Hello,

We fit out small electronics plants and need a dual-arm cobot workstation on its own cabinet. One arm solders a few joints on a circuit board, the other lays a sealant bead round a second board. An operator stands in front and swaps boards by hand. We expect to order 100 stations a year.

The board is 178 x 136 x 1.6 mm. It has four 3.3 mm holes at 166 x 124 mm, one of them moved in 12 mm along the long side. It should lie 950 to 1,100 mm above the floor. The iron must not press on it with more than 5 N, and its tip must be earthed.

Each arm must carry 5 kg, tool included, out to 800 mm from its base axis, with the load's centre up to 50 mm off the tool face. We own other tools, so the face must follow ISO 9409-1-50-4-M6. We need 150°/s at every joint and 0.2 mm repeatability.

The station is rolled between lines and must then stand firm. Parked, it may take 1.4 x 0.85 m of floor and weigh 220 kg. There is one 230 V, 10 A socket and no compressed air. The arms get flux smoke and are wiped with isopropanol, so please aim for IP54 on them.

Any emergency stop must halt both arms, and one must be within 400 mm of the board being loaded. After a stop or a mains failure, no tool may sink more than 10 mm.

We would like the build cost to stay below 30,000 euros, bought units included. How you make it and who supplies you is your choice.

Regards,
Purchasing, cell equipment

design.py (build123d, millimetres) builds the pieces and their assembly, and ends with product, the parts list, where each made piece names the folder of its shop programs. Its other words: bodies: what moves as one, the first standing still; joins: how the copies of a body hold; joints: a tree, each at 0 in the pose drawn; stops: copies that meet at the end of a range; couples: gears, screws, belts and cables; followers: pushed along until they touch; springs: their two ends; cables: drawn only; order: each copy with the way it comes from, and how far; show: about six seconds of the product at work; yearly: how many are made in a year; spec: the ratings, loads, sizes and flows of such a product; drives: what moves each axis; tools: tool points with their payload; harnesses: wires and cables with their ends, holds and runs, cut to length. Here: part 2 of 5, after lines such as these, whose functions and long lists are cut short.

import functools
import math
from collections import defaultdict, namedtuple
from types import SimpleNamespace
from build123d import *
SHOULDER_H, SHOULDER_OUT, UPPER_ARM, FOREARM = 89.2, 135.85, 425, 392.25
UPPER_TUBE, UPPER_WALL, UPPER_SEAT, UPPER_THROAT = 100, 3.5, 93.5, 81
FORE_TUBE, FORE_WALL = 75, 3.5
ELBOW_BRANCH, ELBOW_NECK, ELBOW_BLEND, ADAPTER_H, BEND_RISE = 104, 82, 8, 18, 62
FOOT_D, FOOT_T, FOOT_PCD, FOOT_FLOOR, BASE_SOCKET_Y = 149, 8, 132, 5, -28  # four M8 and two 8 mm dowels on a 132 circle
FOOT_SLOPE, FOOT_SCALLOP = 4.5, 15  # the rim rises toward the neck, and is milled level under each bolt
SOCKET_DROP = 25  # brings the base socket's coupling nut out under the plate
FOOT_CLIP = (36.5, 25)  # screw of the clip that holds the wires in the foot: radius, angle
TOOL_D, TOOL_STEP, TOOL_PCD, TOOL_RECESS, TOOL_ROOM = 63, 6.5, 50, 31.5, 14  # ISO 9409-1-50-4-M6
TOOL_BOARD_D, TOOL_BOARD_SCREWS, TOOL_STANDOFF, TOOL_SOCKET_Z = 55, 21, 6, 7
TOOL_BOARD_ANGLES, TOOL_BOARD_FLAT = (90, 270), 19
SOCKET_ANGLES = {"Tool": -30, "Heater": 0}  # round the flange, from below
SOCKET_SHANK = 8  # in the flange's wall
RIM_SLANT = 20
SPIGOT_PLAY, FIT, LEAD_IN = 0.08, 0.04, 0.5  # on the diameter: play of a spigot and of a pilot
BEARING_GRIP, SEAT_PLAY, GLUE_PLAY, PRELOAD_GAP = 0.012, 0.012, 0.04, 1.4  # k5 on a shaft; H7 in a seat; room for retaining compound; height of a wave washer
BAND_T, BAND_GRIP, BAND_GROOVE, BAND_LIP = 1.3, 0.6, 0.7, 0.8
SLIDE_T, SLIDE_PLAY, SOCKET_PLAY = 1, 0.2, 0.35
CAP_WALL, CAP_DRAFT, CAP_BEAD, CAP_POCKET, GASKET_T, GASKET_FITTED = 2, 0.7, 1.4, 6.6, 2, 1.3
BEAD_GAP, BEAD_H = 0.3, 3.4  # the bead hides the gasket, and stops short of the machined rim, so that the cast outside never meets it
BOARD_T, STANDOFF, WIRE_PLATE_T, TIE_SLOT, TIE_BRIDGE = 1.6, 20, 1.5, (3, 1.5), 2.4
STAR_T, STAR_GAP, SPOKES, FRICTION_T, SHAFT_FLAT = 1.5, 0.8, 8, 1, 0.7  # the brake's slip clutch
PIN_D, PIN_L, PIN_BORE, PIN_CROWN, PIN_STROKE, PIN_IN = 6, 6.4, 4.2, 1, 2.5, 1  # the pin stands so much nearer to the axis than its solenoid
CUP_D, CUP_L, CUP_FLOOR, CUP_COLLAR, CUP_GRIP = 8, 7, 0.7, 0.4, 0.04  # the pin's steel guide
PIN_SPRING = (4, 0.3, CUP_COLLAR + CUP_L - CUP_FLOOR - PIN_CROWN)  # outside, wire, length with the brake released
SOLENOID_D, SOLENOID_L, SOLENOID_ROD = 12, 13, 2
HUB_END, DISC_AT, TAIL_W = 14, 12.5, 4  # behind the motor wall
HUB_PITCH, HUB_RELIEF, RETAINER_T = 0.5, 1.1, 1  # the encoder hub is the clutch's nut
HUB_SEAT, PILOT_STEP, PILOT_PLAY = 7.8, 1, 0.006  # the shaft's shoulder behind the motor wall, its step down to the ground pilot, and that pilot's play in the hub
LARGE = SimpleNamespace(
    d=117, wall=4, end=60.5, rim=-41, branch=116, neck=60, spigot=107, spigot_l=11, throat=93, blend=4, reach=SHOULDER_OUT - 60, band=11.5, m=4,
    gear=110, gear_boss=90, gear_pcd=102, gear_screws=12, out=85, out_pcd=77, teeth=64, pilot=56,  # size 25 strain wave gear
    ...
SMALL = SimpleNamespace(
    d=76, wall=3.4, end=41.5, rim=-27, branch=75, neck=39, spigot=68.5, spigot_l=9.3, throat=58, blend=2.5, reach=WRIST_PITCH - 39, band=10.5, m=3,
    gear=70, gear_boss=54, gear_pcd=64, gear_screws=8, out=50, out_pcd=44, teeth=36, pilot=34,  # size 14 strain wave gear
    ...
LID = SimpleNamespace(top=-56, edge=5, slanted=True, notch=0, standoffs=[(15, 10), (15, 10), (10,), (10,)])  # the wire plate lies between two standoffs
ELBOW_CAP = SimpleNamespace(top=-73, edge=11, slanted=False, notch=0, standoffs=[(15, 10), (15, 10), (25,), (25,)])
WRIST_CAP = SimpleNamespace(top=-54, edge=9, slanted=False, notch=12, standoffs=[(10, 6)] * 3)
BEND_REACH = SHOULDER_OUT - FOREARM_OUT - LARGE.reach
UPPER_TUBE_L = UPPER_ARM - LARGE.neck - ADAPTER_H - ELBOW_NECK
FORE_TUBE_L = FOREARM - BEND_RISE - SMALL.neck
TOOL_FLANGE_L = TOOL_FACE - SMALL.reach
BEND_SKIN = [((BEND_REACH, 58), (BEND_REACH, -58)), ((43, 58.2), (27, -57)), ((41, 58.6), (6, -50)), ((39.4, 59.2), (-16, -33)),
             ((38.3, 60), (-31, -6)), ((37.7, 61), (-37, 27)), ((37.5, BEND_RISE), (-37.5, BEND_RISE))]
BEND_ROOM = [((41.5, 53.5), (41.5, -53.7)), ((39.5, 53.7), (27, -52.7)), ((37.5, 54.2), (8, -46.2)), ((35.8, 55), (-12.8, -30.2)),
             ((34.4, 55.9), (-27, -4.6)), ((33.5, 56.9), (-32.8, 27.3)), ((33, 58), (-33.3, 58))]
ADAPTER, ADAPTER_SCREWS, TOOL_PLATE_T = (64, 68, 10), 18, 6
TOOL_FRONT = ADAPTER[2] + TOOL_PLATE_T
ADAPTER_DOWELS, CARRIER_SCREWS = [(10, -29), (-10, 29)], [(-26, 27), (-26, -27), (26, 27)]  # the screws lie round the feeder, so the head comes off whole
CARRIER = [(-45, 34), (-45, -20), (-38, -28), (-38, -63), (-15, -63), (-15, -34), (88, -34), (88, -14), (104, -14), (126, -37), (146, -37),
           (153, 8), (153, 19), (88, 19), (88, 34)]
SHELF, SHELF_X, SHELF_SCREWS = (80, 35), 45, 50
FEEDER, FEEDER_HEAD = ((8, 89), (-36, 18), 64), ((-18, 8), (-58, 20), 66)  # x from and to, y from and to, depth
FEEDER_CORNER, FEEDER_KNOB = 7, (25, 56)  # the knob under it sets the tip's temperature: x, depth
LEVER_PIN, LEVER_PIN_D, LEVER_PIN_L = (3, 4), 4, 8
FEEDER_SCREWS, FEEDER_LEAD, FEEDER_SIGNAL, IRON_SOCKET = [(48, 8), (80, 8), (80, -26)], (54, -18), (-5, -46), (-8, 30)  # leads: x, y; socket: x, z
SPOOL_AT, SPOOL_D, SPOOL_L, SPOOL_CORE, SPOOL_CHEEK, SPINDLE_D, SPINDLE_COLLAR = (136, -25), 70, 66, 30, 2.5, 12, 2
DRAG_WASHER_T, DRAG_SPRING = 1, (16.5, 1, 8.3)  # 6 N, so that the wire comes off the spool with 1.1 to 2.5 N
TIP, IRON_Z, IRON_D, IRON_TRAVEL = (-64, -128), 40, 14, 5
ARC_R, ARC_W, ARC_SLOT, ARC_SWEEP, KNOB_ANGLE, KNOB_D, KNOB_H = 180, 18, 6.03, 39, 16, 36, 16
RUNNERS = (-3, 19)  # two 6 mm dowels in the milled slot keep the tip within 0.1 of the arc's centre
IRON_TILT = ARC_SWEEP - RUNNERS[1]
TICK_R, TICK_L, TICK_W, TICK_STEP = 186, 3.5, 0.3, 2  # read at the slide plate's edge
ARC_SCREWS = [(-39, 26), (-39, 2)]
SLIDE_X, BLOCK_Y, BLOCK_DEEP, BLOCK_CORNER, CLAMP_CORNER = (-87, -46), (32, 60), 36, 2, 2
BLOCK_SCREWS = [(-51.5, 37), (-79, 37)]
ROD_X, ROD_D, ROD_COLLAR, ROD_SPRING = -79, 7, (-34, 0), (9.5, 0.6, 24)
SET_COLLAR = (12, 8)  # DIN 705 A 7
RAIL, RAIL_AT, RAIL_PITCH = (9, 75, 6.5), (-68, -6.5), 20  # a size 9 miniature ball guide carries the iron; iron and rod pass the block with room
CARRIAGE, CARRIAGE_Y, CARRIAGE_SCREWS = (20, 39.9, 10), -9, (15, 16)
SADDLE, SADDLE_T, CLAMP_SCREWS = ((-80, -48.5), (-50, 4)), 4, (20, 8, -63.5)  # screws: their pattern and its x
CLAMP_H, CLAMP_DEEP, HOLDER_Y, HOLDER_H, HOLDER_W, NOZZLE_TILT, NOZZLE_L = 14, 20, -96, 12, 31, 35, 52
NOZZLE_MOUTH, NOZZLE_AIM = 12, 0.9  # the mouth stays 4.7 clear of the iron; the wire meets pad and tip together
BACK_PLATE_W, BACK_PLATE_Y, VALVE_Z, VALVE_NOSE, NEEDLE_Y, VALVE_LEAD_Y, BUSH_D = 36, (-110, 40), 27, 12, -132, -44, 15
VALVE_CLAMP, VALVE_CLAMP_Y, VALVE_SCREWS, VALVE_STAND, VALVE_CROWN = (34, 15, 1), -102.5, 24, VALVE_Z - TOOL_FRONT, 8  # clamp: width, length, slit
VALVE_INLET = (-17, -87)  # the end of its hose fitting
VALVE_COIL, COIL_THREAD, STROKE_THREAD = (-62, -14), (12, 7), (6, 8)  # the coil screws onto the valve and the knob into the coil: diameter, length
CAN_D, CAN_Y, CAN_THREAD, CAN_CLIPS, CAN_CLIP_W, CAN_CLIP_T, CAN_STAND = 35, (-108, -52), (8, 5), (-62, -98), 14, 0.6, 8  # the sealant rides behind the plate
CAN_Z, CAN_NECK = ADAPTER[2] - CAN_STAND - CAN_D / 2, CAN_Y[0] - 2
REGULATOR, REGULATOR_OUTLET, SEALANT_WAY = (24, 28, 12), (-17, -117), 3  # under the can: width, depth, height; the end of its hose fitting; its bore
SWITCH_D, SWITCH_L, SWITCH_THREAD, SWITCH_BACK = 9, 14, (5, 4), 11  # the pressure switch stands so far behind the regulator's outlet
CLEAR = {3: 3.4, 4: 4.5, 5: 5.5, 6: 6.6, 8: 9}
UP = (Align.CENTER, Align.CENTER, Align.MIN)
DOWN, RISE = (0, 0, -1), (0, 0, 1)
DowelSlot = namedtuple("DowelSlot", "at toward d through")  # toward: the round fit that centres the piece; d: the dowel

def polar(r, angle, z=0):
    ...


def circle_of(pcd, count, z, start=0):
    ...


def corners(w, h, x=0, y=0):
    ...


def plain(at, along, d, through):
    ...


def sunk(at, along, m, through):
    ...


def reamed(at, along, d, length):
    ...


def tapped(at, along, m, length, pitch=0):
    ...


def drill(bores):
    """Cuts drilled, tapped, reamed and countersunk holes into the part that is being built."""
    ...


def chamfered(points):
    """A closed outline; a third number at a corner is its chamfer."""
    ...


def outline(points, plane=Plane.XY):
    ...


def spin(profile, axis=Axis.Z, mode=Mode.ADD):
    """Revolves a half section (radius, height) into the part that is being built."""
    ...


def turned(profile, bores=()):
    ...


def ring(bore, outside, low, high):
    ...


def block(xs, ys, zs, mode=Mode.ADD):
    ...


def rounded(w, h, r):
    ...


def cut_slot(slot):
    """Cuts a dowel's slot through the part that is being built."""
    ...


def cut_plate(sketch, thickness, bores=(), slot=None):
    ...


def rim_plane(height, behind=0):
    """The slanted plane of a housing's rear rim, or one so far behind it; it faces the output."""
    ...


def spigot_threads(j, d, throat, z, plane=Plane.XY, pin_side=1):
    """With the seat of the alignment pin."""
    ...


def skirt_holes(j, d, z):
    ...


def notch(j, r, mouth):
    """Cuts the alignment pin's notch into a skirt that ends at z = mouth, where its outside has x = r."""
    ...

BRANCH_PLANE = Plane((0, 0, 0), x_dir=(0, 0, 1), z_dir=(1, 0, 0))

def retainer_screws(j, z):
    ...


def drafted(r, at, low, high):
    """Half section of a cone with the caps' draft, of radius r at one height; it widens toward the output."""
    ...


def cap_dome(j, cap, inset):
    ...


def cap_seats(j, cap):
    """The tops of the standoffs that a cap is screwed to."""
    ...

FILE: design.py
def cap_pockets(j, cap, d, behind):
    """Cuts a drafted pocket from each seat backward; those of a wrist cap run out through its edge."""
    for angle, (x, y, z) in zip(j.posts, cap_seats(j, cap)):
        with BuildSketch(Plane((x, y, z - behind), x_dir=polar(1, angle), z_dir=DOWN)) as floor, Locations((cap.notch / 2, 0)):
            if cap.notch:
                SlotCenterToCenter(cap.notch, d)
            else:
                Circle(d / 2)
        extrude(floor.sketch, 40, taper=-CAP_DRAFT, mode=Mode.SUBTRACT)


def cap_skin(j, cap):
    """A cap as a solid body, with the bead at its rim and the pockets of its screws."""
    with BuildPart() as skin:
        spin(drafted(j.d / 2 + CAP_BEAD + 0.3, j.rim, -80, 5))
        split(bisect_by=rim_plane(j.rim, BEAD_GAP + BEAD_H))
        add(cap_dome(j, cap, 0))
        split(bisect_by=rim_plane(j.rim, BEAD_GAP), keep=Keep.BOTTOM)
        cap_pockets(j, cap, CAP_POCKET, CAP_WALL)
    return skin.part


def cap_room(j, cap):
    with BuildPart() as room:
        spin(drafted(j.d / 2 + 0.5, j.rim, -80, 5))
        split(bisect_by=rim_plane(j.rim, GASKET_FITTED))
        add(cap_dome(j, cap, CAP_WALL))
        cap_pockets(j, cap, CAP_POCKET + 3, 0)
        for x, y, z in cap_seats(j, cap):
            spin(ring(0, CLEAR[3], z - CAP_WALL, z), Axis((x, y, 0), RISE))
    return room.part


def cap_shell(j, cap):
    with BuildPart() as shell:
        add(cap_skin(j, cap))
        add(cap_room(j, cap), mode=Mode.SUBTRACT)
    return shell.part


def make_shoulder_lid():
    return cap_shell(LARGE, LID)


def make_elbow_cap():
    return cap_shell(LARGE, ELBOW_CAP)


def make_wrist_cap():
    return cap_shell(SMALL, WRIST_CAP)


def cap_gasket(j):
    stretch = 1 / math.cos(math.radians(RIM_SLANT))
    with BuildSketch() as flat:
        for r, mode in ((j.d / 2 - 0.2, Mode.ADD), (j.d / 2 - 2.8, Mode.SUBTRACT)):
            Ellipse(r * stretch, r, mode=mode)
    return cut_plate(flat.sketch, GASKET_T)


def bend_body(sections):
    wires = []
    for (x0, z0), (x1, z1) in sections:
        near, far = Vector(x0, 0, z0), Vector(x1, 0, z1)
        wires.append(Wire.make_circle((near - far).length / 2, Plane((near + far) / 2, x_dir=near - far, z_dir=Vector(0, 1, 0).cross(near - far))))
    return Solid.make_loft(wires)


def forearm_bend_bores():
    return (spigot_threads(LARGE, LARGE.spigot, LARGE.throat, BEND_REACH + LARGE.spigot_l / 2, BRANCH_PLANE)
            + spigot_threads(SMALL, SMALL.spigot, SMALL.throat, BEND_RISE + SMALL.spigot_l / 2))


BEND_ENDS = [(LARGE, BEND_REACH, Axis.X), (SMALL, BEND_RISE, Axis.Z)]


def make_forearm_bend():
    with BuildPart() as bend:
        add(bend_body(BEND_SKIN))
        for j, at, axis in BEND_ENDS:
            fit = (j.spigot - SPIGOT_PLAY) / 2
            spin([(0, at), (fit, at), (fit, at + j.spigot_l, LEAD_IN), (0, at + j.spigot_l)], axis)
        add(bend_body(BEND_ROOM), mode=Mode.SUBTRACT)
        for j, at, axis in BEND_ENDS:
            spin(ring(0, j.throat, at - 5, at + 20), axis, Mode.SUBTRACT)
        drill(forearm_bend_bores())
    return bend.part


TUBES = {"upper": (LARGE, UPPER_TUBE, UPPER_WALL, UPPER_SEAT, UPPER_TUBE_L), "fore": (SMALL, FORE_TUBE, FORE_WALL, SMALL.spigot, FORE_TUBE_L)}


def tube_profile(j, d, wall, seat, length):
    deep, inner = j.spigot_l + 1, d / 2 - wall
    return [(seat / 2, 0, LEAD_IN), (d / 2, 0), (d / 2, length), (seat / 2, length, LEAD_IN), (seat / 2, length - deep), (inner, length - deep - 1), (inner, deep + 1), (seat / 2, deep)]


def tube_bores(j, d, wall, seat, length):
    return skirt_holes(j, d, j.spigot_l / 2) + skirt_holes(j, d, length - j.spigot_l / 2)


def link_tube(j, d, wall, seat, length):
    with BuildPart() as tube:
        spin(tube_profile(j, d, wall, seat, length))
        drill(tube_bores(j, d, wall, seat, length))
        for mouth in (0, length):
            notch(j, d / 2, mouth)
    return tube.part


def make_upper_tube():
    return link_tube(*TUBES["upper"])


def make_forearm_tube():
    return link_tube(*TUBES["fore"])


def band_seat(j):
    return j.branch - 2 * BAND_GROOVE


def tube_adapter_profile():
    j, fit, tip = LARGE, (UPPER_SEAT - SPIGOT_PLAY) / 2, ADAPTER_H + LARGE.spigot_l
    r, groove, floor = j.branch / 2, band_seat(j) / 2, j.spigot_l + SOCKET_PLAY
    return [(j.spigot / 2, 0, LEAD_IN), (r, 0), (r, BAND_LIP), (groove, BAND_LIP), (groove, BAND_LIP + j.band), (r, BAND_LIP + j.band), (r, ADAPTER_H, 3.5),
            (fit, ADAPTER_H), (fit, tip, LEAD_IN), (UPPER_THROAT / 2, tip, LEAD_IN), (UPPER_THROAT / 2, floor, 4), (j.spigot / 2, floor)]


def tube_adapter_bores():
    return skirt_holes(LARGE, band_seat(LARGE), LARGE.spigot_l / 2) + spigot_threads(LARGE, UPPER_SEAT, UPPER_THROAT, ADAPTER_H + LARGE.spigot_l / 2)


def make_tube_adapter():
    with BuildPart() as adapter:
        spin(tube_adapter_profile())
        drill(tube_adapter_bores())
        notch(LARGE, LARGE.branch / 2, 0)
    return adapter.part


FOOT_NECK = SHOULDER_H - LARGE.reach
FOOT_DOWEL = reamed((-FOOT_PCD / 2, 0, 0), RISE, 8, FOOT_T + FOOT_SLOPE)
FOOT_SLOT = DowelSlot((FOOT_PCD / 2, 0, 0), FOOT_DOWEL.at, FOOT_DOWEL.d, FOOT_T + FOOT_SLOPE)


def base_foot_profile():
    j, fit, tip = LARGE, (LARGE.spigot - SPIGOT_PLAY) / 2, FOOT_NECK + LARGE.spigot_l
    return [(0, 0), (FOOT_D / 2, 0, LEAD_IN), (FOOT_D / 2, FOOT_T - 0.5), (j.branch / 2, FOOT_T + FOOT_SLOPE), (j.branch / 2, FOOT_NECK), (fit, FOOT_NECK), (fit, tip, LEAD_IN),
            (j.throat / 2, tip, LEAD_IN), (j.throat / 2, FOOT_FLOOR), (0, FOOT_FLOOR)]


def base_foot_bores():
    return ([plain(p, DOWN, 8.5, FOOT_T) for p in circle_of(FOOT_PCD, 4, FOOT_T, 45)]
            + [tapped((0, BASE_SOCKET_Y, 0), RISE, 16, FOOT_FLOOR + 3, 1.5), tapped(polar(*FOOT_CLIP), RISE, 4, FOOT_FLOOR + 2)]
            + spigot_threads(LARGE, LARGE.spigot, LARGE.throat, FOOT_NECK + LARGE.spigot_l / 2, Plane.XY.rotated((0, 0, 90))))


def make_base_foot():
    with BuildPart() as foot:
        spin(base_foot_profile())
        with BuildSketch(Plane.XY.offset(FOOT_T)), PolarLocations((FOOT_PCD + FOOT_SCALLOP) / 2, 4, 45):
            SlotCenterToCenter(FOOT_SCALLOP, FOOT_SCALLOP)
        extrude(amount=FOOT_SLOPE, mode=Mode.SUBTRACT)
        drill([*base_foot_bores(), FOOT_DOWEL])
        cut_slot(FOOT_SLOT)
    return foot.part


def make_socket_extension():
    with BuildPart() as sleeve:  # M16 x 1.5 at both ends
        with BuildSketch():
            RegularPolygon(9.5, 6, major_radius=False)
        extrude(amount=SOCKET_DROP)
        spin(ring(0, 16, -FOOT_FLOOR, 0))
        spin([(0, -FOOT_FLOOR), (6.5, -FOOT_FLOOR), (6, 1 - FOOT_FLOOR), (6, SOCKET_DROP - 7), (8, SOCKET_DROP - 7), (8, SOCKET_DROP), (0, SOCKET_DROP)], mode=Mode.SUBTRACT)
    return sleeve.part


def make_base_socket():
    with BuildPart() as socket:  # M12 power, in an M16 x 1.5 thread
        spin([(0, -FOOT_FLOOR), (8, -FOOT_FLOOR), (8, 0), (6, 0), (6, 14), (0, 14)])
        with BuildSketch():
            RegularPolygon(9.5, 6, major_radius=False)
        extrude(amount=4)
    return socket.part


def tool_flange_profile():
    j, fit, step = SMALL, (SMALL.spigot - SPIGOT_PLAY) / 2, TOOL_FLANGE_L - TOOL_STEP
    return [(0, TOOL_ROOM), (j.throat / 2, TOOL_ROOM), (j.throat / 2, -j.spigot_l, LEAD_IN), (fit, -j.spigot_l, LEAD_IN), (fit, 0), (j.branch / 2, 0), (j.branch / 2, step, 1.5),
            (TOOL_D / 2, step), (TOOL_D / 2, TOOL_FLANGE_L, LEAD_IN), (TOOL_RECESS / 2, TOOL_FLANGE_L, LEAD_IN), (TOOL_RECESS / 2, step), (0, step)]


def tool_flange_bores():
    return ([tapped(p, DOWN, 6, 8.2) for p in circle_of(TOOL_PCD, 4, TOOL_FLANGE_L, 45)] + [reamed((-TOOL_PCD / 2, 0, TOOL_FLANGE_L), DOWN, 6, 6.5)]
            + [tapped(polar(TOOL_BOARD_SCREWS, a, TOOL_ROOM), RISE, 3, 7) for a in TOOL_BOARD_ANGLES]
            + [tapped(polar(SMALL.branch / 2, a, TOOL_SOCKET_Z), polar(-1, a), 8, 11, 1) for a in SOCKET_ANGLES.values()]
            + spigot_threads(SMALL, SMALL.spigot, SMALL.throat, -SMALL.spigot_l / 2, pin_side=-1))


def make_tool_flange():
    return turned(tool_flange_profile(), tool_flange_bores())


def make_tool_board():
    with BuildSketch() as flat:
        Circle(TOOL_BOARD_D / 2)
        split(bisect_by=Plane.YZ.offset(TOOL_BOARD_FLAT), keep=Keep.BOTTOM)  # room for the socket's leads
        with Locations(*[polar(TOOL_BOARD_SCREWS, a) for a in TOOL_BOARD_ANGLES]):
            Circle(1.6, mode=Mode.SUBTRACT)
    return cut_plate(flat.sketch, BOARD_T)


def make_tool_socket():
    return turned([(0, -SOCKET_SHANK), (4, -SOCKET_SHANK), (4, 0), (5.5, 0), (5.5, 2), (4, 2), (4, 9), (0, 9)])  # M8 x 1


def make_tool_plug():
    return turned([(0, 9), (4, 9), (4, 3), (5.2, 3), (5.2, 13), (4.6, 13), (4.6, 24), (2.8, 32), (0, 32)])


def make_socket_cap():
    with BuildPart() as cap:
        spin([(0, 9), (4, 9), (4, 3), (5.2, 3), (5.2, 10.5, 0.5), (0, 10.5)])
        with Locations((0, 0, 4)), PolarLocations(5.3, 18):
            Cylinder(0.4, 7, align=UP, mode=Mode.SUBTRACT)
    return cap.part


# ================================================================ inside a joint
def output_flange_profile(j):
    r, groove, skirt, floor = j.branch / 2, band_seat(j) / 2, j.end + SLIDE_T + SLIDE_PLAY, j.reach - j.spigot_l - SOCKET_PLAY
    seat, wide, bore = j.bearing[1] + 0.02, j.bearing[2], j.tube / 2 + 0.01  # the front bearing slides in its seat
    nose, pilot, seal_z, lip = j.face - wide, (j.pilot - FIT) / 2, j.face - wide / 2, j.reach - BAND_LIP
    return [(seat / 2, nose, 0.3), (pilot, nose, LEAD_IN), (pilot, seal_z - 1), (pilot - 1.15, seal_z - 1), (pilot - 1.15, seal_z + 1), (pilot, seal_z + 1), (pilot, j.face),
            (j.land / 2, j.face), (j.land / 2, skirt), (r, skirt), (r, lip - j.band), (groove, lip - j.band), (groove, lip), (r, lip), (r, j.reach),
            (j.spigot / 2, j.reach, LEAD_IN), (j.spigot / 2, floor), (bore, floor), (bore, j.face + PRELOAD_GAP), (seat / 2, j.face + PRELOAD_GAP)]


def flange_floor(j):
    return j.reach - j.spigot_l - SOCKET_PLAY


def output_flange_bores(j):
    return ([plain(p, DOWN, CLEAR[j.m], flange_floor(j) - j.face) for p in circle_of(j.out_pcd, j.gear_screws, flange_floor(j))]
            + skirt_holes(j, band_seat(j), j.reach - j.spigot_l / 2))


def cable_tube_profile(j):
    floor, tail, r, bore = flange_floor(j), j.wall_back - STANDOFF + 2, j.tube / 2 - 0.01, j.tube_bore / 2
    return [(bore, tail, 0.3), (r, tail, 0.3), (r, floor), (r + 1.5, floor), (r + 1.5, floor + 1.5), (bore, floor + 1.5, 1)]


SHAFT_END = HUB_END - TAIL_W - 0.3  # behind the motor wall


def hub_front(j):
    """How far the clutch reaches behind the motor wall."""
    return STAR_GAP + STAR_T + FRICTION_T + 2 * j.clutch[2] + j.cones * j.cone


def shaft_thread(j):
    """Where the hub's thread begins and ends on the shaft, and where the journal begins."""
    return j.wall_back - HUB_SEAT, j.wall_back - hub_front(j) + 0.7, j.wall_back - hub_front(j) + 2.2


def hub_pilot(j):
    return j.bearing[0] - 2 * PILOT_STEP


def rotor_shaft_profile(j, stock=0):
    """stock: what turning leaves on the journals, the pilot and the seal's track for grinding."""
    journal, step, seat, bore = (j.bearing[0] + BEARING_GRIP) / 2 + stock, j.seal[0] / 2, (j.rotor_bore - 0.03) / 2, (j.tube + 1) / 2
    (shoulder, _, neck), rotor_low, rotor_high = shaft_thread(j), j.stack_z - 2, j.stack_z + j.stack + 2
    crest, track, lead = j.bearing[0] / 2, step + stock, LEAD_IN + stock
    tail, pilot = j.wall_back - SHAFT_END, (hub_pilot(j) - PILOT_PLAY) / 2 + stock
    return [(bore, tail), (pilot, tail, 0.3 + stock), (pilot, shoulder), (crest, shoulder, 0.3), (crest, neck), (journal, neck + 0.3), (journal, j.wall_front),
            (step, j.wall_front), (step, rotor_low), (seat, rotor_low, LEAD_IN), (seat, rotor_high), (seat + 1, rotor_high), (seat + 1, rotor_high + 1.5), (track, rotor_high + 1.5),
            (track, j.wave_z, lead), (journal, j.wave_z), (journal, j.face, lead), (bore, j.face)]


def shaft_flats(j):
    """Two flats drive the friction washers: their distance from the axis, and where they end."""
    return j.bearing[0] / 2 - SHAFT_FLAT, j.wall_back + 1


def rotor_shaft(j):
    flat, end = shaft_flats(j)
    with BuildPart() as shaft:
        spin(rotor_shaft_profile(j))
        for ys in ((flat, flat + 2), (-flat - 2, -flat)):
            block((-flat, flat), ys, (end - STANDOFF, end), Mode.SUBTRACT)
    return shaft.part


def encoder_hub_profile(j, tooth=0):
    """From the motor wall's back face. The shaft's pilot centres it, and it is screwed on until it seats on the shoulder, which sets the squeeze of the disc springs. tooth: the thread's depth."""
    front, r, body, flange = -hub_front(j), j.hub / 2, j.clutch[0] / 2 + 0.6, j.disc / 2 - 1
    crest, pilot, seat, relief = j.bearing[0] / 2, hub_pilot(j) / 2, (j.tail - BEARING_GRIP) / 2, HUB_RELIEF - HUB_SEAT
    return [(crest + 0.05, front), (crest - tooth, front - 0.05 - tooth), (crest - tooth, relief), (crest + 0.2, relief), (crest + 0.2, -HUB_SEAT), (pilot, -HUB_SEAT),
            (pilot, TAIL_W - HUB_END + 0.2), (seat - 0.8, TAIL_W - HUB_END + 0.2), (seat - 0.8, TAIL_W - HUB_END), (seat, TAIL_W - HUB_END), (seat, -HUB_END, 0.3),
            (r, -HUB_END, 0.3), (r, -DISC_AT), (flange, -DISC_AT), (flange, 1.5 - DISC_AT), (body, 1.5 - DISC_AT), (body, front)]


def encoder_hub_bores(j):
    return [plain(p, RISE, 1.2, 1.5) for p in circle_of((j.hub + j.tail) / 2, 2, -HUB_END)]  # for a pin spanner


def brake_spacer_profile(j):
    return ring(j.bearing[0] + 0.1, j.bearing[0] + 2.8, j.wall_back - STAR_GAP + FRICTION_T, j.wall_front - j.bearing[2])


def friction_washer(j):
    with BuildSketch() as hole:
        Circle(j.bearing[0] / 2 + 0.12)
        Rectangle(j.friction, 2 * shaft_flats(j)[0] + 0.24, mode=Mode.INTERSECT)
    with BuildSketch() as flat:
        Circle(j.friction / 2)
        add(hole.sketch, mode=Mode.SUBTRACT)
    return cut_plate(flat.sketch, FRICTION_T)


def bearing_retainer(j):
    with BuildSketch() as flat:
        Circle(j.retainer[1] / 2)
        Circle(j.bearing[1] / 2 - 1.5, mode=Mode.SUBTRACT)
        with Locations(*retainer_screws(j, 0)):
            Circle(CLEAR[3] / 2, mode=Mode.SUBTRACT)
    return cut_plate(flat.sketch, RETAINER_T)


def wire_plate(j):
    with BuildSketch() as flat:
        for bar in j.plate:
            points = [Vector(p if isinstance(p, tuple) else polar(j.post_r, p)) for p in bar]
            for a, b in zip(points, points[1:]):
                SlotCenterPoint((a + b) / 2, b, j.plate_w)
        with Locations(*[polar(j.post_r, p) for bar in j.plate for p in bar if not isinstance(p, tuple)]):
            Circle(j.plate_w / 2 + 0.8)
            Circle(CLEAR[3] / 2, mode=Mode.SUBTRACT)
        with Locations(*[Pos(x, y) * Rot(0, 0, heading) for x, y, heading in j.ties]):
            Circle(j.plate_w / 2 + 2.2)
            with GridLocations(0, TIE_BRIDGE + TIE_SLOT[1], 1, 2):
                Rectangle(*TIE_SLOT, mode=Mode.SUBTRACT)
    return cut_plate(flat.sketch, WIRE_PLATE_T)


def sliding_ring_profile(j):
    pilot, bore = j.gear / 2 + 0.15, j.gear / 2 - 1.5
    return [(bore, -2.5), (pilot, -2.5, 0.4), (pilot, 0), (j.branch / 2 + 0.2, 0), (j.branch / 2 + 0.2, SLIDE_T), (bore, SLIDE_T)]


def brake_star(j):
    (root, tip), rim = j.spoke, j.friction / 2 + 0.5
    with BuildSketch() as flat:
        Circle(rim)
        with PolarLocations(0, SPOKES):
            Polygon((rim - 1, -root / 2), (j.star / 2, -tip / 2), (j.star / 2, tip / 2), (rim - 1, root / 2), align=None)
        fillet([v for v in flat.vertices() if Vector(v).length < rim + 1], root / 2)
        Circle(j.bearing[0] / 2 + 0.15, mode=Mode.SUBTRACT)
    return cut_plate(flat.sketch, STAR_T)


def brake_cup_profile():
    """From the motor wall's back face; the hole in its floor lets the air out."""
    r, bore, floor = (CUP_D + CUP_GRIP) / 2, PIN_D / 2, CUP_L - CUP_FLOOR
    return [(bore, -CUP_COLLAR, 0.3), (r + 0.6, -CUP_COLLAR), (r + 0.6, 0), (r, 0), (r, CUP_L, 0.3), (1, CUP_L), (1, floor), (bore, floor)]


def make_brake_cup():
    return turned(brake_cup_profile())


def brake_pin_profile():
    """A hollow plunger round its spring. The solenoid's rod only pushes on its flat crown, so the two need not be in line."""
    r = (PIN_D - 0.08) / 2
    return [(0, 0), (r, 0, 0.3), (r, PIN_L, 0.3), (PIN_BORE / 2, PIN_L), (PIN_BORE / 2, PIN_CROWN), (0, PIN_CROWN)]


def make_brake_pin():
    return turned(brake_pin_profile())


def coil_spring(outside, wire, length):
    return turned(ring(outside - 2 * wire, outside, 0, length))


def make_brake_spring():
    return coil_spring(*PIN_SPRING)


def make_solenoid():
    r, rod, pole = SOLENOID_D / 2, SOLENOID_ROD / 2 + 0.05, SOLENOID_L - 4
    return turned([(0, 0), (r, 0), (r, SOLENOID_L), (rod, SOLENOID_L), (rod, pole), (2.55, pole), (2.55, 1), (0, 1)])


def make_solenoid_plunger():
    rod, pole, tip = SOLENOID_ROD / 2, SOLENOID_L - 4, STANDOFF - CUP_COLLAR
    return turned([(0, 1 + PIN_STROKE), (2.5, 1 + PIN_STROKE), (2.5, pole), (rod, pole), (rod, tip, 0.3), (0, tip)])


def board_sketch(j):
    with BuildSketch() as flat:
        Circle(j.board / 2)
        with Locations((sum(j.flats) / 2, 0)):
            Rectangle(j.flats[1] - j.flats[0], 2 * j.board, mode=Mode.INTERSECT)  # the leads come up past the flat
        Circle(j.tube / 2, mode=Mode.SUBTRACT)
        with Locations(*[polar(j.post_r, a) for a in j.posts]):
            Circle(1.6, mode=Mode.SUBTRACT)
        for peg in j.pegs:  # of the motor's socket
            with Locations(peg):
                Circle(0.85, mode=Mode.SUBTRACT)
    return flat.sketch


def output_flange(j):
    with BuildPart() as flange:
        spin(output_flange_profile(j))
        drill(output_flange_bores(j))
        notch(j, -j.branch / 2, j.reach)
    return flange.part


def make_output_flange_large():
    return output_flange(LARGE)


def make_output_flange_small():
    return output_flange(SMALL)


def make_cable_tube_large():
    return turned(cable_tube_profile(LARGE))


def make_cable_tube_small():
    return turned(cable_tube_profile(SMALL))


def make_rotor_shaft_large():
    return rotor_shaft(LARGE)


def make_rotor_shaft_small():
    return rotor_shaft(SMALL)


def make_encoder_hub_large():
    return turned(encoder_hub_profile(LARGE), encoder_hub_bores(LARGE))


def make_encoder_hub_small():
    return turned(encoder_hub_profile(SMALL), encoder_hub_bores(SMALL))


def make_brake_spacer_large():
    return turned(brake_spacer_profile(LARGE))


def make_brake_spacer_small():
    return turned(brake_spacer_profile(SMALL))


def make_friction_washer_large():
    return friction_washer(LARGE)


def make_friction_washer_small():
    return friction_washer(SMALL)


def make_bearing_retainer_large():
    return bearing_retainer(LARGE)


def make_bearing_retainer_small():
    return bearing_retainer(SMALL)


def make_wire_plate_large():
    return wire_plate(LARGE)


def make_wire_plate_small():
    return wire_plate(SMALL)


def make_sliding_ring_large():
    return turned(sliding_ring_profile(LARGE))


def make_sliding_ring_small():
    return turned(sliding_ring_profile(SMALL))


def band_bore(j):
    return band_seat(j) - BAND_GRIP


def sealing_band(j):
    return turned(ring(band_bore(j), band_bore(j) + 2 * BAND_T, 0, j.band))


def make_sealing_band_large():
    return sealing_band(LARGE)


def make_sealing_band_small():
    return sealing_band(SMALL)


def make_brake_star_large():
    return brake_star(LARGE)


def make_brake_star_small():
    return brake_star(SMALL)


def make_cap_gasket_large():
    return cap_gasket(LARGE)


def make_cap_gasket_small():
    return cap_gasket(SMALL)


def make_drive_board_large():
    return cut_plate(board_sketch(LARGE), BOARD_T)


def make_drive_board_small():
    return cut_plate(board_sketch(SMALL), BOARD_T)


def race(j, r, deep):
    """The vee of the crossed rollers, from below upward."""
    middle = (j.seat + j.gear_top) / 2 + 1
    return [(r, middle - deep), (r + deep, middle), (r, middle + deep)]


def make_gear_case(j):
    seal, floor, cup, cup_top = j.seal[1] / 2, j.gear_back + j.seal[2] + 0.5, j.teeth / 2, j.face - j.bearing[2] - 1.5
    bore, boss = j.out / 2 + 0.05, (j.gear_boss - 0.02) / 2
    return turned([(seal, j.gear_back), (boss, j.gear_back, 0.4), (boss, j.seat), (j.gear / 2, j.seat), (j.gear / 2, j.gear_top), (bore, j.gear_top), *race(j, bore, 3)[::-1], (bore, floor),
                   (cup, floor), (cup, cup_top), (cup - 0.5, cup_top), (cup - 0.5, floor), (seal - 2, floor), (seal - 2, floor - 0.5), (seal, floor - 0.5)],
                  [plain(p, DOWN, j.m + 0.5, j.gear_top - j.seat) for p in circle_of(j.gear_pcd, j.gear_screws, j.gear_top, 180 / j.gear_screws)])


def gear_output_threads(j):
    return [tapped(p, DOWN, j.m, 2 * j.m + 0.5) for p in circle_of(j.out_pcd, j.gear_screws, j.face)]


def make_gear_output(j):
    low, spline, neck = j.gear_back + j.seal[2] + 1, j.teeth / 2 + 0.1, j.face - j.bearing[2] - 0.5
    return turned([(spline, low), (j.out / 2, low), *race(j, j.out / 2, 3), (j.out / 2, j.face), (j.pilot / 2, j.face, LEAD_IN), (j.pilot / 2, neck), (spline, neck)], gear_output_threads(j))


def make_wave_generator(j):
    bore, cam, top = (j.bearing[0] - BEARING_GRIP) / 2, j.teeth / 2 - 0.6, j.face - j.bearing[2]  # bored M6
    return turned([(bore, j.wave_z, LEAD_IN), (cam, j.wave_z), (cam, top - 2), (bore + 1.4, top - 2), (bore + 1.4, top), (bore, top)])


def make_stator(j):
    with BuildPart() as stack:
        spin(ring(j.stator_bore, j.stator, 0, j.stack))
        with PolarLocations(j.stator_bore / 2, 18):
            Box(2.4, 1.2, j.stack, align=UP, mode=Mode.SUBTRACT)
    return stack.part


def make_windings(j):
    inner, outer = j.stator_bore / 2 + 1.3, j.stator / 2 - j.stator_rim
    with BuildPart() as windings:
        for root, tip in ((0, -j.coil), (j.stack, j.stack + j.coil)):
            spin([(inner, root), (outer, root), (outer, tip, 1), (inner, tip, 1)])
    return windings.part


def make_rotor(j):
    return turned(ring(j.rotor_bore, j.stator_bore - 1.2, -2, j.stack + 2))


def ball_track(bore, outside, wide, play=0):
    """Where a ball bearing's rings part. The balls are a ridge on the inner ring"""
    r, deep = (bore + 0.32 * (outside - bore)) / 2 + play, (outside - bore) / 8
    return [(r, 0), (r, wide / 2 - deep), (r + deep, wide / 2), (r, wide / 2 + deep), (r, wide)]


def make_inner_ring(bore, outside, wide):
    return turned([(bore / 2, 0, 0.3), *ball_track(bore, outside, wide), (bore / 2, wide, 0.3)])


def make_outer_ring(bore, outside, wide):
    return turned([(outside / 2, 0, 0.3), *ball_track(bore, outside, wide, 0.1), (outside / 2, wide, 0.3)])


def make_shaft_seal(shaft, outside, wide):
    return turned([(shaft / 2 + 0.6, 0), (outside / 2, 0), (outside / 2, wide), (outside / 2 - 0.9, wide), (outside / 2 - 0.9, 1), (shaft / 2 + 1.3, 1), (shaft / 2 + 0.8, wide - 0.6), (shaft / 2, wide - 1)])


def make_o_ring(bore, cord):
    with BuildPart() as o_ring:
        Torus((bore + cord) / 2, cord / 2)
    return o_ring.part


def make_wave_washer(j):
    steel, outside = 0.3, j.bearing[1] - 0.4
    swing = (PRELOAD_GAP + 0.2 - steel) / 2  # drawn a tenth into bearing and flange, on which it presses
    rims = [Edge.make_spline([polar(r, a, swing - 0.1 + swing * math.cos(math.radians(3 * a))) for a in range(0, 360, 10)], periodic=True) for r in (outside / 2 - 2.1, outside / 2)]
    with BuildPart() as washer:
        extrude(Face.make_surface_from_curves(*rims), steel, dir=RISE)
    return washer.part


def make_disc_spring(j):
    (outside, bore, steel), cone = j.clutch, j.cone + 0.2  # drawn a tenth into its neighbours, on which it presses
    return turned([(bore / 2, -steel), (outside / 2, -cone - steel), (outside / 2, -cone), (bore / 2, 0)])


def make_board_bush(j):
    r, bore = j.tube / 2 - 0.05, j.tube / 2 - 0.7
    with BuildPart() as bush:
        spin([(bore, -BOARD_T - 0.8, 0.3), (r + 0.7, -BOARD_T - 0.8), (r + 0.7, -BOARD_T), (r, -BOARD_T), (r, 0.1), (r + 0.4, 0.1), (r, 1), (bore, 1, 0.3)])
        block((0, j.tube), (-1.5, 1.5), (-3, 2), Mode.SUBTRACT)  # the split closes to let the barb through the board
    return bush.part


def make_code_disc(j):
    return turned(ring(j.hub + 0.05, j.disc, -0.6, 0))


def magnet_screw(j):
    """The two ends of the thread for the magnet ring's set screw."""
    return (-j.magnet / 2, 0, -2), (-j.tube / 2, 0, -2)


def make_magnet_ring(j):
    bore = j.tube / 2 + 0.02
    return turned([(bore, -3.5), (j.magnet / 2, -3.5), (j.magnet / 2, -0.5), (bore + 0.9, -0.5), (bore + 0.9, 0), (bore, 0)],
                  [tapped(magnet_screw(j)[0], (1, 0, 0), 2, (j.magnet - j.tube) / 2 + 1)])


def make_reading_head(high):
    with BuildPart() as head:
        Box(3.8, 6, high, align=UP)
    return head.part


# ================================================================ tools
ADAPTER_HOLES = corners(ADAPTER_SCREWS, ADAPTER_SCREWS)
ADAPTER_SEAT, ADAPTER_COUNTERBORE, ADAPTER_PILOT = 3.5, 11, 3
ADAPTER_SLOT = DowelSlot((0, TOOL_PCD / 2, ADAPTER[2]), (0, 0), 6, ADAPTER[2])  # the pilot centres the adapter
TOOL_PLATE_DOWEL = reamed((*ADAPTER_DOWELS[1], TOOL_PLATE_T), DOWN, 4, TOOL_PLATE_T)  # in carrier and back plate
TOOL_PLATE_SLOT = DowelSlot((*ADAPTER_DOWELS[0], TOOL_PLATE_T), TOOL_PLATE_DOWEL.at, TOOL_PLATE_DOWEL.d, TOOL_PLATE_T)


def tool_adapter_bores():
    high = ADAPTER[2]
    return ([plain(p, DOWN, CLEAR[6], high) for p in circle_of(TOOL_PCD, 4, high, 45)]
            + [tapped((*p, high), DOWN, 4, 8) for p in ADAPTER_HOLES] + [tapped((*p, high), DOWN, 5, high + 1.6) for p in CARRIER_SCREWS]
            + [reamed((*p, high), DOWN, 4, high) for p in ADAPTER_DOWELS])


def tool_adapter_sketch():
    return rounded(*ADAPTER[:2], 4)


def make_tool_adapter():
    pilot = (TOOL_RECESS - FIT) / 2
    with BuildPart() as adapter:  # mates with ISO 9409-1-50-4-M6
        extrude(tool_adapter_sketch(), ADAPTER[2])
        spin([(0, -ADAPTER_PILOT), (pilot, -ADAPTER_PILOT, LEAD_IN), (pilot, 0), (0, 0)])
        with Locations(*circle_of(TOOL_PCD, 4, ADAPTER_SEAT, 45)):
            Cylinder(ADAPTER_COUNTERBORE / 2, ADAPTER[2], align=UP, mode=Mode.SUBTRACT)
        drill(tool_adapter_bores())
        cut_slot(ADAPTER_SLOT)
    return adapter.part

def carrier_sketch():
    with BuildSketch() as flat:
        Polygon(*CARRIER, align=None)
        fillet(flat.vertices(), 3)
        with Locations(FEEDER_LEAD):
            Circle(BUSH_D / 2, mode=Mode.SUBTRACT)
    return flat.sketch


CARRIER_TOP = CARRIER[0][1]


def carrier_bores():
    t = TOOL_PLATE_T
    return ([sunk((*p, t), DOWN, 4, t) for p in ARC_SCREWS] + [sunk((*p, 0), RISE, 4, t) for p in FEEDER_SCREWS] + [sunk((*SPOOL_AT, 0), RISE, 6, t)]
            + [plain((*p, t), DOWN, CLEAR[5], t) for p in CARRIER_SCREWS]
            + [tapped((SHELF_X + s * SHELF_SCREWS / 2, CARRIER_TOP, t / 2), (0, -1, 0), 3, 7.5) for s in (-1, 1)])


def make_carrier():
    return cut_plate(carrier_sketch(), TOOL_PLATE_T, [*carrier_bores(), TOOL_PLATE_DOWEL], TOOL_PLATE_SLOT)


def feeder_guard_sketch():
    with BuildSketch() as flat:
        with Locations((0, 5 - SHELF[1] / 2)):
            RectangleRounded(*SHELF, 3)
    return flat.sketch


def feeder_guard_bores():
    return [sunk((s * SHELF_SCREWS / 2, 0, TOOL_PLATE_T), DOWN, 3, TOOL_PLATE_T) for s in (-1, 1)]


def make_feeder_guard():
    return cut_plate(feeder_guard_sketch(), TOOL_PLATE_T, feeder_guard_bores())


def on_arc(angle):
    """A place on the slot, which is curved about the iron's tip."""
    x, y, _ = polar(ARC_R, 90 + angle)
    return (TIP[0] + x, TIP[1] + y)


def arc_slot(wide=ARC_SLOT):
    with BuildSketch() as slot:
        SlotArc(Edge.make_three_point_arc(on_arc(RUNNERS[0]), on_arc(10), on_arc(ARC_SWEEP)), wide)
    return slot.sketch


def arc_plate_sketch(slot=ARC_SLOT):
    with BuildSketch() as flat:
        SlotArc(Edge.make_three_point_arc(on_arc(-5), on_arc(10), on_arc(ARC_SWEEP)), ARC_W)
        Polygon((-45, -4), (-33, -4), (-33, 34), (-43, 55), (-54, 48), (-45, 40), align=None)
        add(arc_slot(slot), mode=Mode.SUBTRACT)
    return flat.sketch


def arc_ticks():
    """The two ends of each."""
    zero = math.degrees(math.acos((SLIDE_X[1] - TIP[0]) / TICK_R))
    return [[Vector(TIP) + polar(TICK_R + s * TICK_L / 2, zero + tilt) for s in (-1, 1)] for tilt in range(0, IRON_TILT + 1, TICK_STEP)]


def arc_plate_bores():
    return [tapped((*p, TOOL_PLATE_T), DOWN, 4, TOOL_PLATE_T + 1.5) for p in ARC_SCREWS]


def make_arc_plate():
    with BuildPart() as plate:
        extrude(arc_plate_sketch(), TOOL_PLATE_T, dir=RISE)
        drill(arc_plate_bores())
        with BuildSketch(Plane.XY.offset(TOOL_PLATE_T)):
            for inner, outer in arc_ticks():
                SlotCenterPoint((inner + outer) / 2, outer, TICK_W)
        extrude(amount=-TICK_W, mode=Mode.SUBTRACT)
    return plate.part


RAIL_SCREWS = [(0, (k - 1.5) * RAIL_PITCH) for k in range(4)]  # from the rail's middle


def slide_plate_sketch():
    (left, right), (x, y), low = SLIDE_X, on_arc(KNOB_ANGLE), RAIL_AT[1] - RAIL[1] / 2 - 1
    with BuildSketch() as flat:
        Polygon((left, low), (right, low), (right, BLOCK_Y[1]), (left, BLOCK_Y[1]), (x - 18, y + 6), (x - 15, y - 11), (left, y - 11), align=None)
        fillet(flat.vertices(), 3)
    return flat.sketch


def slide_plate_bores():
    t = TOOL_PLATE_T
    return ([sunk((*p, 0), RISE, 4, t) for p in BLOCK_SCREWS] + [reamed((*on_arc(a), t), DOWN, 6, t) for a in RUNNERS] + [plain((*on_arc(KNOB_ANGLE), t), DOWN, CLEAR[5], t)]
            + [tapped((RAIL_AT[0], RAIL_AT[1] + y, t), DOWN, 3, t + 1) for _, y in RAIL_SCREWS])


def make_slide_plate():
    return cut_plate(slide_plate_sketch(), TOOL_PLATE_T, slide_plate_bores())


def rail_section(play=0):
    wide, _, high = RAIL
    with BuildSketch(Plane.XZ) as section:
        Rectangle(wide + 2 * play, high + play, align=(Align.CENTER, Align.MIN))
        with Locations((0, high - 2)), GridLocations(wide, 0, 2, 1):
            Circle(0.8 - play, mode=Mode.SUBTRACT)  # the balls are a ridge on the carriage
    return section.sketch


def make_slide_rail():
    with BuildPart() as guide:
        extrude(rail_section(), RAIL[1] / 2, both=True)
        with Locations((0, 0, RAIL[2])), Locations(*RAIL_SCREWS):
            CounterBoreHole(1.75, 3, 3.5)
    return guide.part


def make_slide_carriage():
    wide, long, high = CARRIAGE
    with BuildPart() as carriage:
        block((-wide / 2, wide / 2), (-long / 2, long / 2), (2, high))
        extrude(rail_section(0.02), long, both=True, mode=Mode.SUBTRACT)
        with Locations((0, 0, high)), GridLocations(*CARRIAGE_SCREWS, 2, 2):
            Hole(1.5, 3)
    return carriage.part


CLAMP_Y = ROD_COLLAR[0] - CLAMP_H / 2
SADDLE_SCREWS, CLAMP_FIXINGS = corners(*CARRIAGE_SCREWS, RAIL_AT[0], CARRIAGE_Y), corners(*CLAMP_SCREWS, CLAMP_Y)


def iron_saddle_sketch():
    (left, right), (low, high) = SADDLE
    return Pos((left + right) / 2, (low + high) / 2) * rounded(right - left, high - low, 3)


def iron_saddle_bores():
    return [sunk((*p, SADDLE_T), DOWN, 3, SADDLE_T) for p in SADDLE_SCREWS] + [sunk((*p, 0), RISE, 3, SADDLE_T) for p in CLAMP_FIXINGS]


def make_iron_saddle():
    return cut_plate(iron_saddle_sketch(), SADDLE_T, iron_saddle_bores())


def knob_profile():
    return [(0, 0), (8, 0), (8, 6), (KNOB_D / 2, 6, 1.5), (KNOB_D / 2, KNOB_H, 2.5), (0, KNOB_H)]


def knob_bores():
    return [tapped((0, 0, KNOB_H), DOWN, 5, KNOB_H + 2)]


def make_knob():
    return turned(knob_profile(), knob_bores())


def iron_block_bores():
    long = BLOCK_Y[1] - BLOCK_Y[0]
    return ([plain((x, BLOCK_Y[1], IRON_Z), (0, -1, 0), d + 1, long) for x, d in ((TIP[0], IRON_D), (ROD_X, ROD_D))]
            + [tapped((*p, TOOL_FRONT), RISE, 4, 7.5) for p in BLOCK_SCREWS])


IRON_BLOCK = (SLIDE_X, BLOCK_Y, (TOOL_FRONT, TOOL_FRONT + BLOCK_DEEP))
IRON_CLAMP = ((SLIDE_X[0], SLIDE_X[1] - 3), (ROD_COLLAR[0] - CLAMP_H, ROD_COLLAR[0]), (IRON_Z - CLAMP_DEEP / 2, IRON_Z + CLAMP_DEEP / 2))


def make_iron_block():
    with BuildPart() as guide:
        block(*IRON_BLOCK)
        fillet(guide.edges().filter_by(Axis.Y), BLOCK_CORNER)
        drill(iron_block_bores())
    return guide.part


def iron_clamp_bores():
    (left, right), (low, high), (back, _) = IRON_CLAMP
    return ([reamed((x, high, IRON_Z), (0, -1, 0), d, CLAMP_H) for x, d in ((TIP[0], IRON_D), (ROD_X, ROD_D))]
            + [tapped((right, (low + high) / 2, IRON_Z), (-1, 0, 0), 4, 10), tapped((left, (low + high) / 2, IRON_Z), (1, 0, 0), 4, 7)]
            + [tapped((*p, back), RISE, 3, 6.8) for p in CLAMP_FIXINGS])


def make_iron_clamp():
    with BuildPart() as clamp:
        block(*IRON_CLAMP)
        fillet(clamp.edges().filter_by(Axis.Y), CLAMP_CORNER)
        drill(iron_clamp_bores())
    return clamp.part


def guide_rod_profile():
    r, (low, high), end, top = (ROD_D - 0.05) / 2, ROD_COLLAR, HOLDER_Y - HOLDER_H / 2, BLOCK_Y[1]
    return [(0, end), (r, end, LEAD_IN), (r, low), (5, low), (5, high), (r, high), (r, top), (2.5, top), (2.5, top + 0.8), (r, top + 0.8), (r, top + 3, LEAD_IN), (0, top + 3)]  # groove: DIN 6799 5


def make_guide_rod():
    return turned(guide_rod_profile())


SET_COLLAR_THREAD = [(-d / 2, 0, SET_COLLAR[1] / 2) for d in (SET_COLLAR[0], ROD_D)]


def make_set_collar():
    return turned(ring(ROD_D, SET_COLLAR[0], 0, SET_COLLAR[1]), [tapped(SET_COLLAR_THREAD[0], (1, 0, 0), 4, 4)])


def make_iron_spring():
    return coil_spring(*ROD_SPRING)


def nozzle_point(along, out=0):
    """From beside the iron's tip up the nozzle's axis, and square to it toward the front."""
    tilt, out = math.radians(NOZZLE_TILT), out + NOZZLE_AIM
    return (TIP[0], TIP[1] + along * math.cos(tilt) - out * math.sin(tilt), IRON_Z + along * math.sin(tilt) + out * math.cos(tilt))


NOZZLE_WAY = tuple(Vector(nozzle_point(1)) - Vector(nozzle_point(0)))
NOZZLE_FRONT = tuple(Vector(nozzle_point(0, 1)) - Vector(nozzle_point(0)))
NOZZLE_GRIP = (28, 40)


def nozzle_holder_outline():
    """The side view, as (y, z)."""
    low, high, tilt = HOLDER_Y - HOLDER_H / 2, HOLDER_Y + HOLDER_H / 2, math.radians(NOZZLE_TILT)
    knees = [(y, IRON_Z + (along - (y - TIP[1]) * math.cos(tilt)) / math.sin(tilt)) for y, along in zip((low, high), NOZZLE_GRIP)]
    return chamfered([(low, IRON_Z - 8), (high, IRON_Z - 8), knees[1], nozzle_point(NOZZLE_GRIP[1], 8)[1:], nozzle_point(NOZZLE_GRIP[0], 8)[1:], (*knees[0], 1.5)])


def nozzle_holder_bores():
    top = HOLDER_Y + HOLDER_H / 2
    return [reamed((ROD_X, top, IRON_Z), (0, -1, 0), ROD_D, HOLDER_H), plain((TIP[0], top, IRON_Z), (0, -1, 0), 10, HOLDER_H),
            reamed(nozzle_point(NOZZLE_GRIP[1]), tuple(-Vector(NOZZLE_WAY)), 4, HOLDER_H),
            tapped((SLIDE_X[0], HOLDER_Y, IRON_Z), (1, 0, 0), 4, 7), tapped(nozzle_point(sum(NOZZLE_GRIP) / 2, 8), tuple(-Vector(NOZZLE_FRONT)), 3, 7)]


def make_nozzle_holder():
    with BuildPart() as holder:
        extrude(outline(nozzle_holder_outline(), Plane.YZ.offset(SLIDE_X[0])), HOLDER_W, dir=(1, 0, 0))
        drill(nozzle_holder_bores())
    return holder.part


def make_nozzle():
    return turned([(0.6, NOZZLE_MOUTH), (0.9, NOZZLE_MOUTH), (0.9, 20), (1.98, 24), (1.98, NOZZLE_GRIP[1]), (3.5, NOZZLE_GRIP[1]), (3.5, NOZZLE_L), (0.6, NOZZLE_L)])


IRON_TOP = BLOCK_Y[1] + 6


def make_iron():
    r, stop = (IRON_D - 0.06) / 2, BLOCK_Y[0] - IRON_TRAVEL
    return turned([(0, TIP[1]), (0.4, TIP[1]), (2.2, TIP[1] + 9), (2.2, TIP[1] + 18), (3, TIP[1] + 18), (3, -66), (5, -64), (5, -56), (r, -54), (r, stop - 8), (r + 2.5, stop - 6), (r + 2.5, stop),
                   (r, stop), (r, IRON_TOP - 5, 1), (3, IRON_TOP - 5), (3, IRON_TOP, 1), (0, IRON_TOP)])


def make_feeder():
    with BuildPart() as feeder:
        for (xs, ys, deep), end, corner in ((FEEDER, -1, FEEDER_CORNER), (FEEDER_HEAD, 0, 2)):
            with BuildSketch() as side:
                with Locations((sum(xs) / 2, sum(ys) / 2)):
                    Rectangle(xs[1] - xs[0], ys[1] - ys[0])
                chamfer(side.vertices().group_by(Axis.X)[end], corner)
            extrude(amount=deep)
        spin([(0, 0), (5, 0), (5, 8, 1), (0, 8)], Axis((FEEDER_KNOB[0], FEEDER[1][0], FEEDER_KNOB[1]), (0, -1, 0)))
        spin([(0, 0), (2.8, 0), (2.8, 1.5, 0.8), (0, 1.5)], Axis((sum(FEEDER[0]) / 2, FEEDER[1][1], FEEDER_KNOB[1]), (0, 1, 0)))  # the cover's screw
        with Locations(*FEEDER_SCREWS):
            Cylinder(2, 9, align=UP, mode=Mode.SUBTRACT)
        with Locations(Plane(Vector(OUTLET) - (0, 0, TOOL_FRONT), z_dir=(1, 0, 0))):
            Cylinder(OUTLET_SPIGOT / 2 - 0.01, OUTLET_SPIGOT + 1, align=UP, mode=Mode.SUBTRACT)
        with Locations((*LEVER_PIN, FEEDER_HEAD[2])):
            Hole(LEVER_PIN_D / 2 - 0.01, LEVER_PIN_L + 1)
    return feeder.part


def make_feeder_lever():
    with BuildPart() as lever:  # it lifts the pinch roller when new wire is threaded; that move has no joint
        with BuildSketch():
            Polygon((-18, 3), (1, 1), (2, -54), (6, -54), (6, 0), (24, -6), (24, 2), (5, 8), (5, 18), (1, 18), (1, 9), (-18, 11), align=None)
        extrude(amount=4, dir=RISE)
        with Locations((*LEVER_PIN, -LEVER_PIN_L)):
            Cylinder(LEVER_PIN_D / 2, LEVER_PIN_L, align=UP)
    return lever.part


OUTLET = (FEEDER_HEAD[0][0], -46, TOOL_FRONT + 52)
OUTLET_L = 18
OUTLET_SPIGOT = 8  # across and long


def make_feeder_outlet():
    return turned([(1.5, -OUTLET_SPIGOT), (OUTLET_SPIGOT / 2, -OUTLET_SPIGOT, 0.4), (OUTLET_SPIGOT / 2, 0), (12, 0), (12, 10, 2), (7, 10), (5, OUTLET_L), (1.5, OUTLET_L)])


SPINDLE_END = SPINDLE_COLLAR + SPOOL_L + DRAG_WASHER_T + DRAG_SPRING[2]  # the screw seats here, so its torque does not change the drag


def spindle_profile():
    r = SPINDLE_D / 2
    return [(0, 0), (9, 0), (9, SPINDLE_COLLAR), (r, SPINDLE_COLLAR), (r, SPINDLE_END, LEAD_IN), (0, SPINDLE_END)]


def spindle_bores():
    return [tapped((0, 0, 0), RISE, 6, 12), tapped((0, 0, SPINDLE_END), DOWN, 6, 12)]


def make_spindle():
    return turned(spindle_profile(), spindle_bores())


def make_spool():
    bore, r, core = SPINDLE_D / 2 + 0.15, SPOOL_D / 2, SPOOL_CORE / 2
    return turned([(bore, 0, LEAD_IN), (r, 0), (r, SPOOL_CHEEK), (core, SPOOL_CHEEK), (core, SPOOL_L - SPOOL_CHEEK), (r, SPOOL_L - SPOOL_CHEEK), (r, SPOOL_L), (bore, SPOOL_L)])


def make_solder_coil():
    return turned(ring(SPOOL_CORE, SPOOL_D - 3, SPOOL_CHEEK, SPOOL_L - SPOOL_CHEEK))


def back_plate_sketch():
    with BuildSketch() as flat:
        with Locations((0, sum(BACK_PLATE_Y) / 2)):
            RectangleRounded(BACK_PLATE_W, BACK_PLATE_Y[1] - BACK_PLATE_Y[0], 2)
    return flat.sketch


def back_plate_bores():
    t = TOOL_PLATE_T
    return ([sunk((*p, t), DOWN, 4, t) for p in ADAPTER_HOLES]
            + [tapped((*p, t), DOWN, 4, t + 1.5) for p in [(s * VALVE_SCREWS / 2, VALVE_CLAMP_Y) for s in (-1, 1)] + [(0, y) for y in CAN_CLIPS]])


def make_back_plate():
    return cut_plate(back_plate_sketch(), TOOL_PLATE_T, [*back_plate_bores(), TOOL_PLATE_DOWEL], TOOL_PLATE_SLOT)


def valve_clamp_sketch():
    return Pos(0, (VALVE_CROWN - VALVE_STAND) / 2) * rounded(VALVE_CLAMP[0], VALVE_STAND + VALVE_CROWN, 1)


def valve_clamp_bores():
    long = VALVE_CLAMP[1]
    return [reamed((0, 0, long), DOWN, VALVE_NOSE, long)] + [plain((s * VALVE_SCREWS / 2, VALVE_CROWN, long / 2), (0, -1, 0), CLEAR[4], VALVE_STAND + VALVE_CROWN) for s in (-1, 1)]


def make_valve_clamp():
    wide, long, slit = VALVE_CLAMP
    with BuildPart() as clamp:
        extrude(valve_clamp_sketch(), long)
        drill(valve_clamp_bores())
        block((0, wide), (-slit / 2, slit / 2), (0, long), Mode.SUBTRACT)
    return clamp.part


def make_cable_bush():
    tight = BUSH_D / 2 + 0.2
    return turned([(6, -1, 0.4), (tight + 1.5, -1), (tight + 1.5, 0), (tight, 0), (tight, TOOL_PLATE_T - 0.2, 0.4), (6, TOOL_PLATE_T - 0.2)])


def make_valve():
    nose, shoulder, (inlet_x, inlet_y) = VALVE_NOSE / 2, VALVE_CLAMP_Y + VALVE_CLAMP[1] / 2, VALVE_INLET
    inlet = Axis((0, 0, inlet_y), (-1, 0, 0))
    with BuildPart() as valve:  # a spring holds its needle on the seat, and the coil lifts it as far as the knob allows; the needle is left out
        spin([(0, NEEDLE_Y), (0.8, NEEDLE_Y), (0.8, -121), (2.5, -119), (3.5, -112), (nose, -112, LEAD_IN), (nose, shoulder), (9, shoulder), (9, -78), (6, -76), (6, -70), (9, -68),
              (9, VALVE_COIL[0]), (0, VALVE_COIL[0])])
        spin(ring(0, COIL_THREAD[0], VALVE_COIL[0], VALVE_COIL[0] + COIL_THREAD[1]))
        spin([(0, 0), (4.5, 0), (4.5, -inlet_x, 1), (0, -inlet_x)], inlet)
        spin([(0, NEEDLE_Y), (0.6, NEEDLE_Y), (0.6, -113), (2, -110), (2, inlet_y + 3), (0, inlet_y + 3)], mode=Mode.SUBTRACT)
        spin(ring(0, 3, 0, -inlet_x), inlet, Mode.SUBTRACT)
    return valve.part


def make_valve_coil():
    low, high = VALVE_COIL
    with BuildPart() as coil:
        spin([(0, low), (10, low, 1), (10, high, 1), (0, high)])
        for z, (d, long) in zip(VALVE_COIL, (COIL_THREAD, STROKE_THREAD)):
            with Locations((0, 0, z)):
                Cylinder(d / 2, 2 * (long + 2), mode=Mode.SUBTRACT)
    return coil.part


def make_valve_knob():
    seat, (d, long) = VALVE_COIL[1], STROKE_THREAD
    return turned([(0, seat - long), (d / 2, seat - long), (d / 2, seat), (8, seat), (8, -9), (4, -9), (4, -4), (7, -4), (7, 5, 1), (0, 5)])


def make_sealant_can():
    (low, high), r, (d, long) = CAN_Y, CAN_D / 2, CAN_THREAD
    with BuildPart() as can:  # its two rolled rims keep it from sliding in the clips
        spin([(0, CAN_NECK), (6, CAN_NECK), (r + 0.5, low), (r + 0.5, low + 2.5), (r, low + 2.5), (r, high - 2.5), (r + 0.5, high - 2.5), (r + 0.5, high), (0, high)])
        spin(ring(SEALANT_WAY, d, CAN_NECK - long, CAN_NECK))
    return can.part


SWITCH_PORT = [(depth - REGULATOR[0] / 2, SWITCH_BACK, REGULATOR_OUTLET[1]) for depth in (0, SWITCH_THREAD[1] + 1)]


def make_sealant_regulator():
    (wide, deep, high), (outlet_x, level), (d, long) = REGULATOR, REGULATOR_OUTLET, CAN_THREAD
    outlet = Axis((0, 0, level), (-1, 0, 0))
    with BuildPart() as regulator:  # diaphragm and seat are left out, and the knob's turn has no joint
        extrude(Pos(0, SWITCH_BACK / 3, CAN_NECK) * rounded(wide, deep, 2), -high)
        spin([(0, 0), (4, 0), (4, -outlet_x, 1), (0, -outlet_x)], outlet)
        spin([(0, 0), (3, 0), (3, 3), (5, 3), (5, 10, 1), (0, 10)], Axis((wide / 2, 0, CAN_NECK - high / 2), (1, 0, 0)))
        spin(ring(0, d, CAN_NECK - long - 1, CAN_NECK), mode=Mode.SUBTRACT)
        spin(ring(0, SEALANT_WAY, 0, -outlet_x), outlet, Mode.SUBTRACT)
        spin(ring(0, SWITCH_THREAD[0], 0, SWITCH_THREAD[1] + 1), Axis(SWITCH_PORT[0], (1, 0, 0)), Mode.SUBTRACT)
        spin(ring(0, SEALANT_WAY / 2, 0, SWITCH_BACK), Axis(SWITCH_PORT[1], (0, -1, 0)), Mode.SUBTRACT)
    return regulator.part


def make_pressure_switch():
    d, long = SWITCH_THREAD
    return turned([(0, 0), (0.75, 0), (0.75, -long), (d / 2, -long), (d / 2, 0), (SWITCH_D / 2, 0), (SWITCH_D / 2, SWITCH_L, 1.5), (0, SWITCH_L)])


def make_can_clip():
    r, foot, t = CAN_D / 2 - 0.1, CAN_D / 2 + CAN_STAND, CAN_CLIP_T  # drawn a tenth into the can, on which it presses
    with BuildPart() as clip:
        with BuildSketch(Plane.XZ):
            for inset, mode in ((0, Mode.ADD), (t, Mode.SUBTRACT)):
                Circle(r + t - inset, mode=mode)
                Rectangle(CAN_CLIP_W - 2 * inset, foot - inset, align=(Align.CENTER, Align.MIN), mode=mode)
            Polygon((0, 0), polar(2 * CAN_D, 210)[:2], polar(2 * CAN_D, 330)[:2], align=None, mode=Mode.SUBTRACT)
            with PolarLocations(r + 2, 2, 210, 240):  # flared lips lead the can in
                Rectangle(4, t)
        extrude(amount=CAN_CLIP_W / 2, both=True)
        with Locations((0, 0, foot)):
            Hole(CLEAR[4] / 2, 2 * t)
    return clip.part
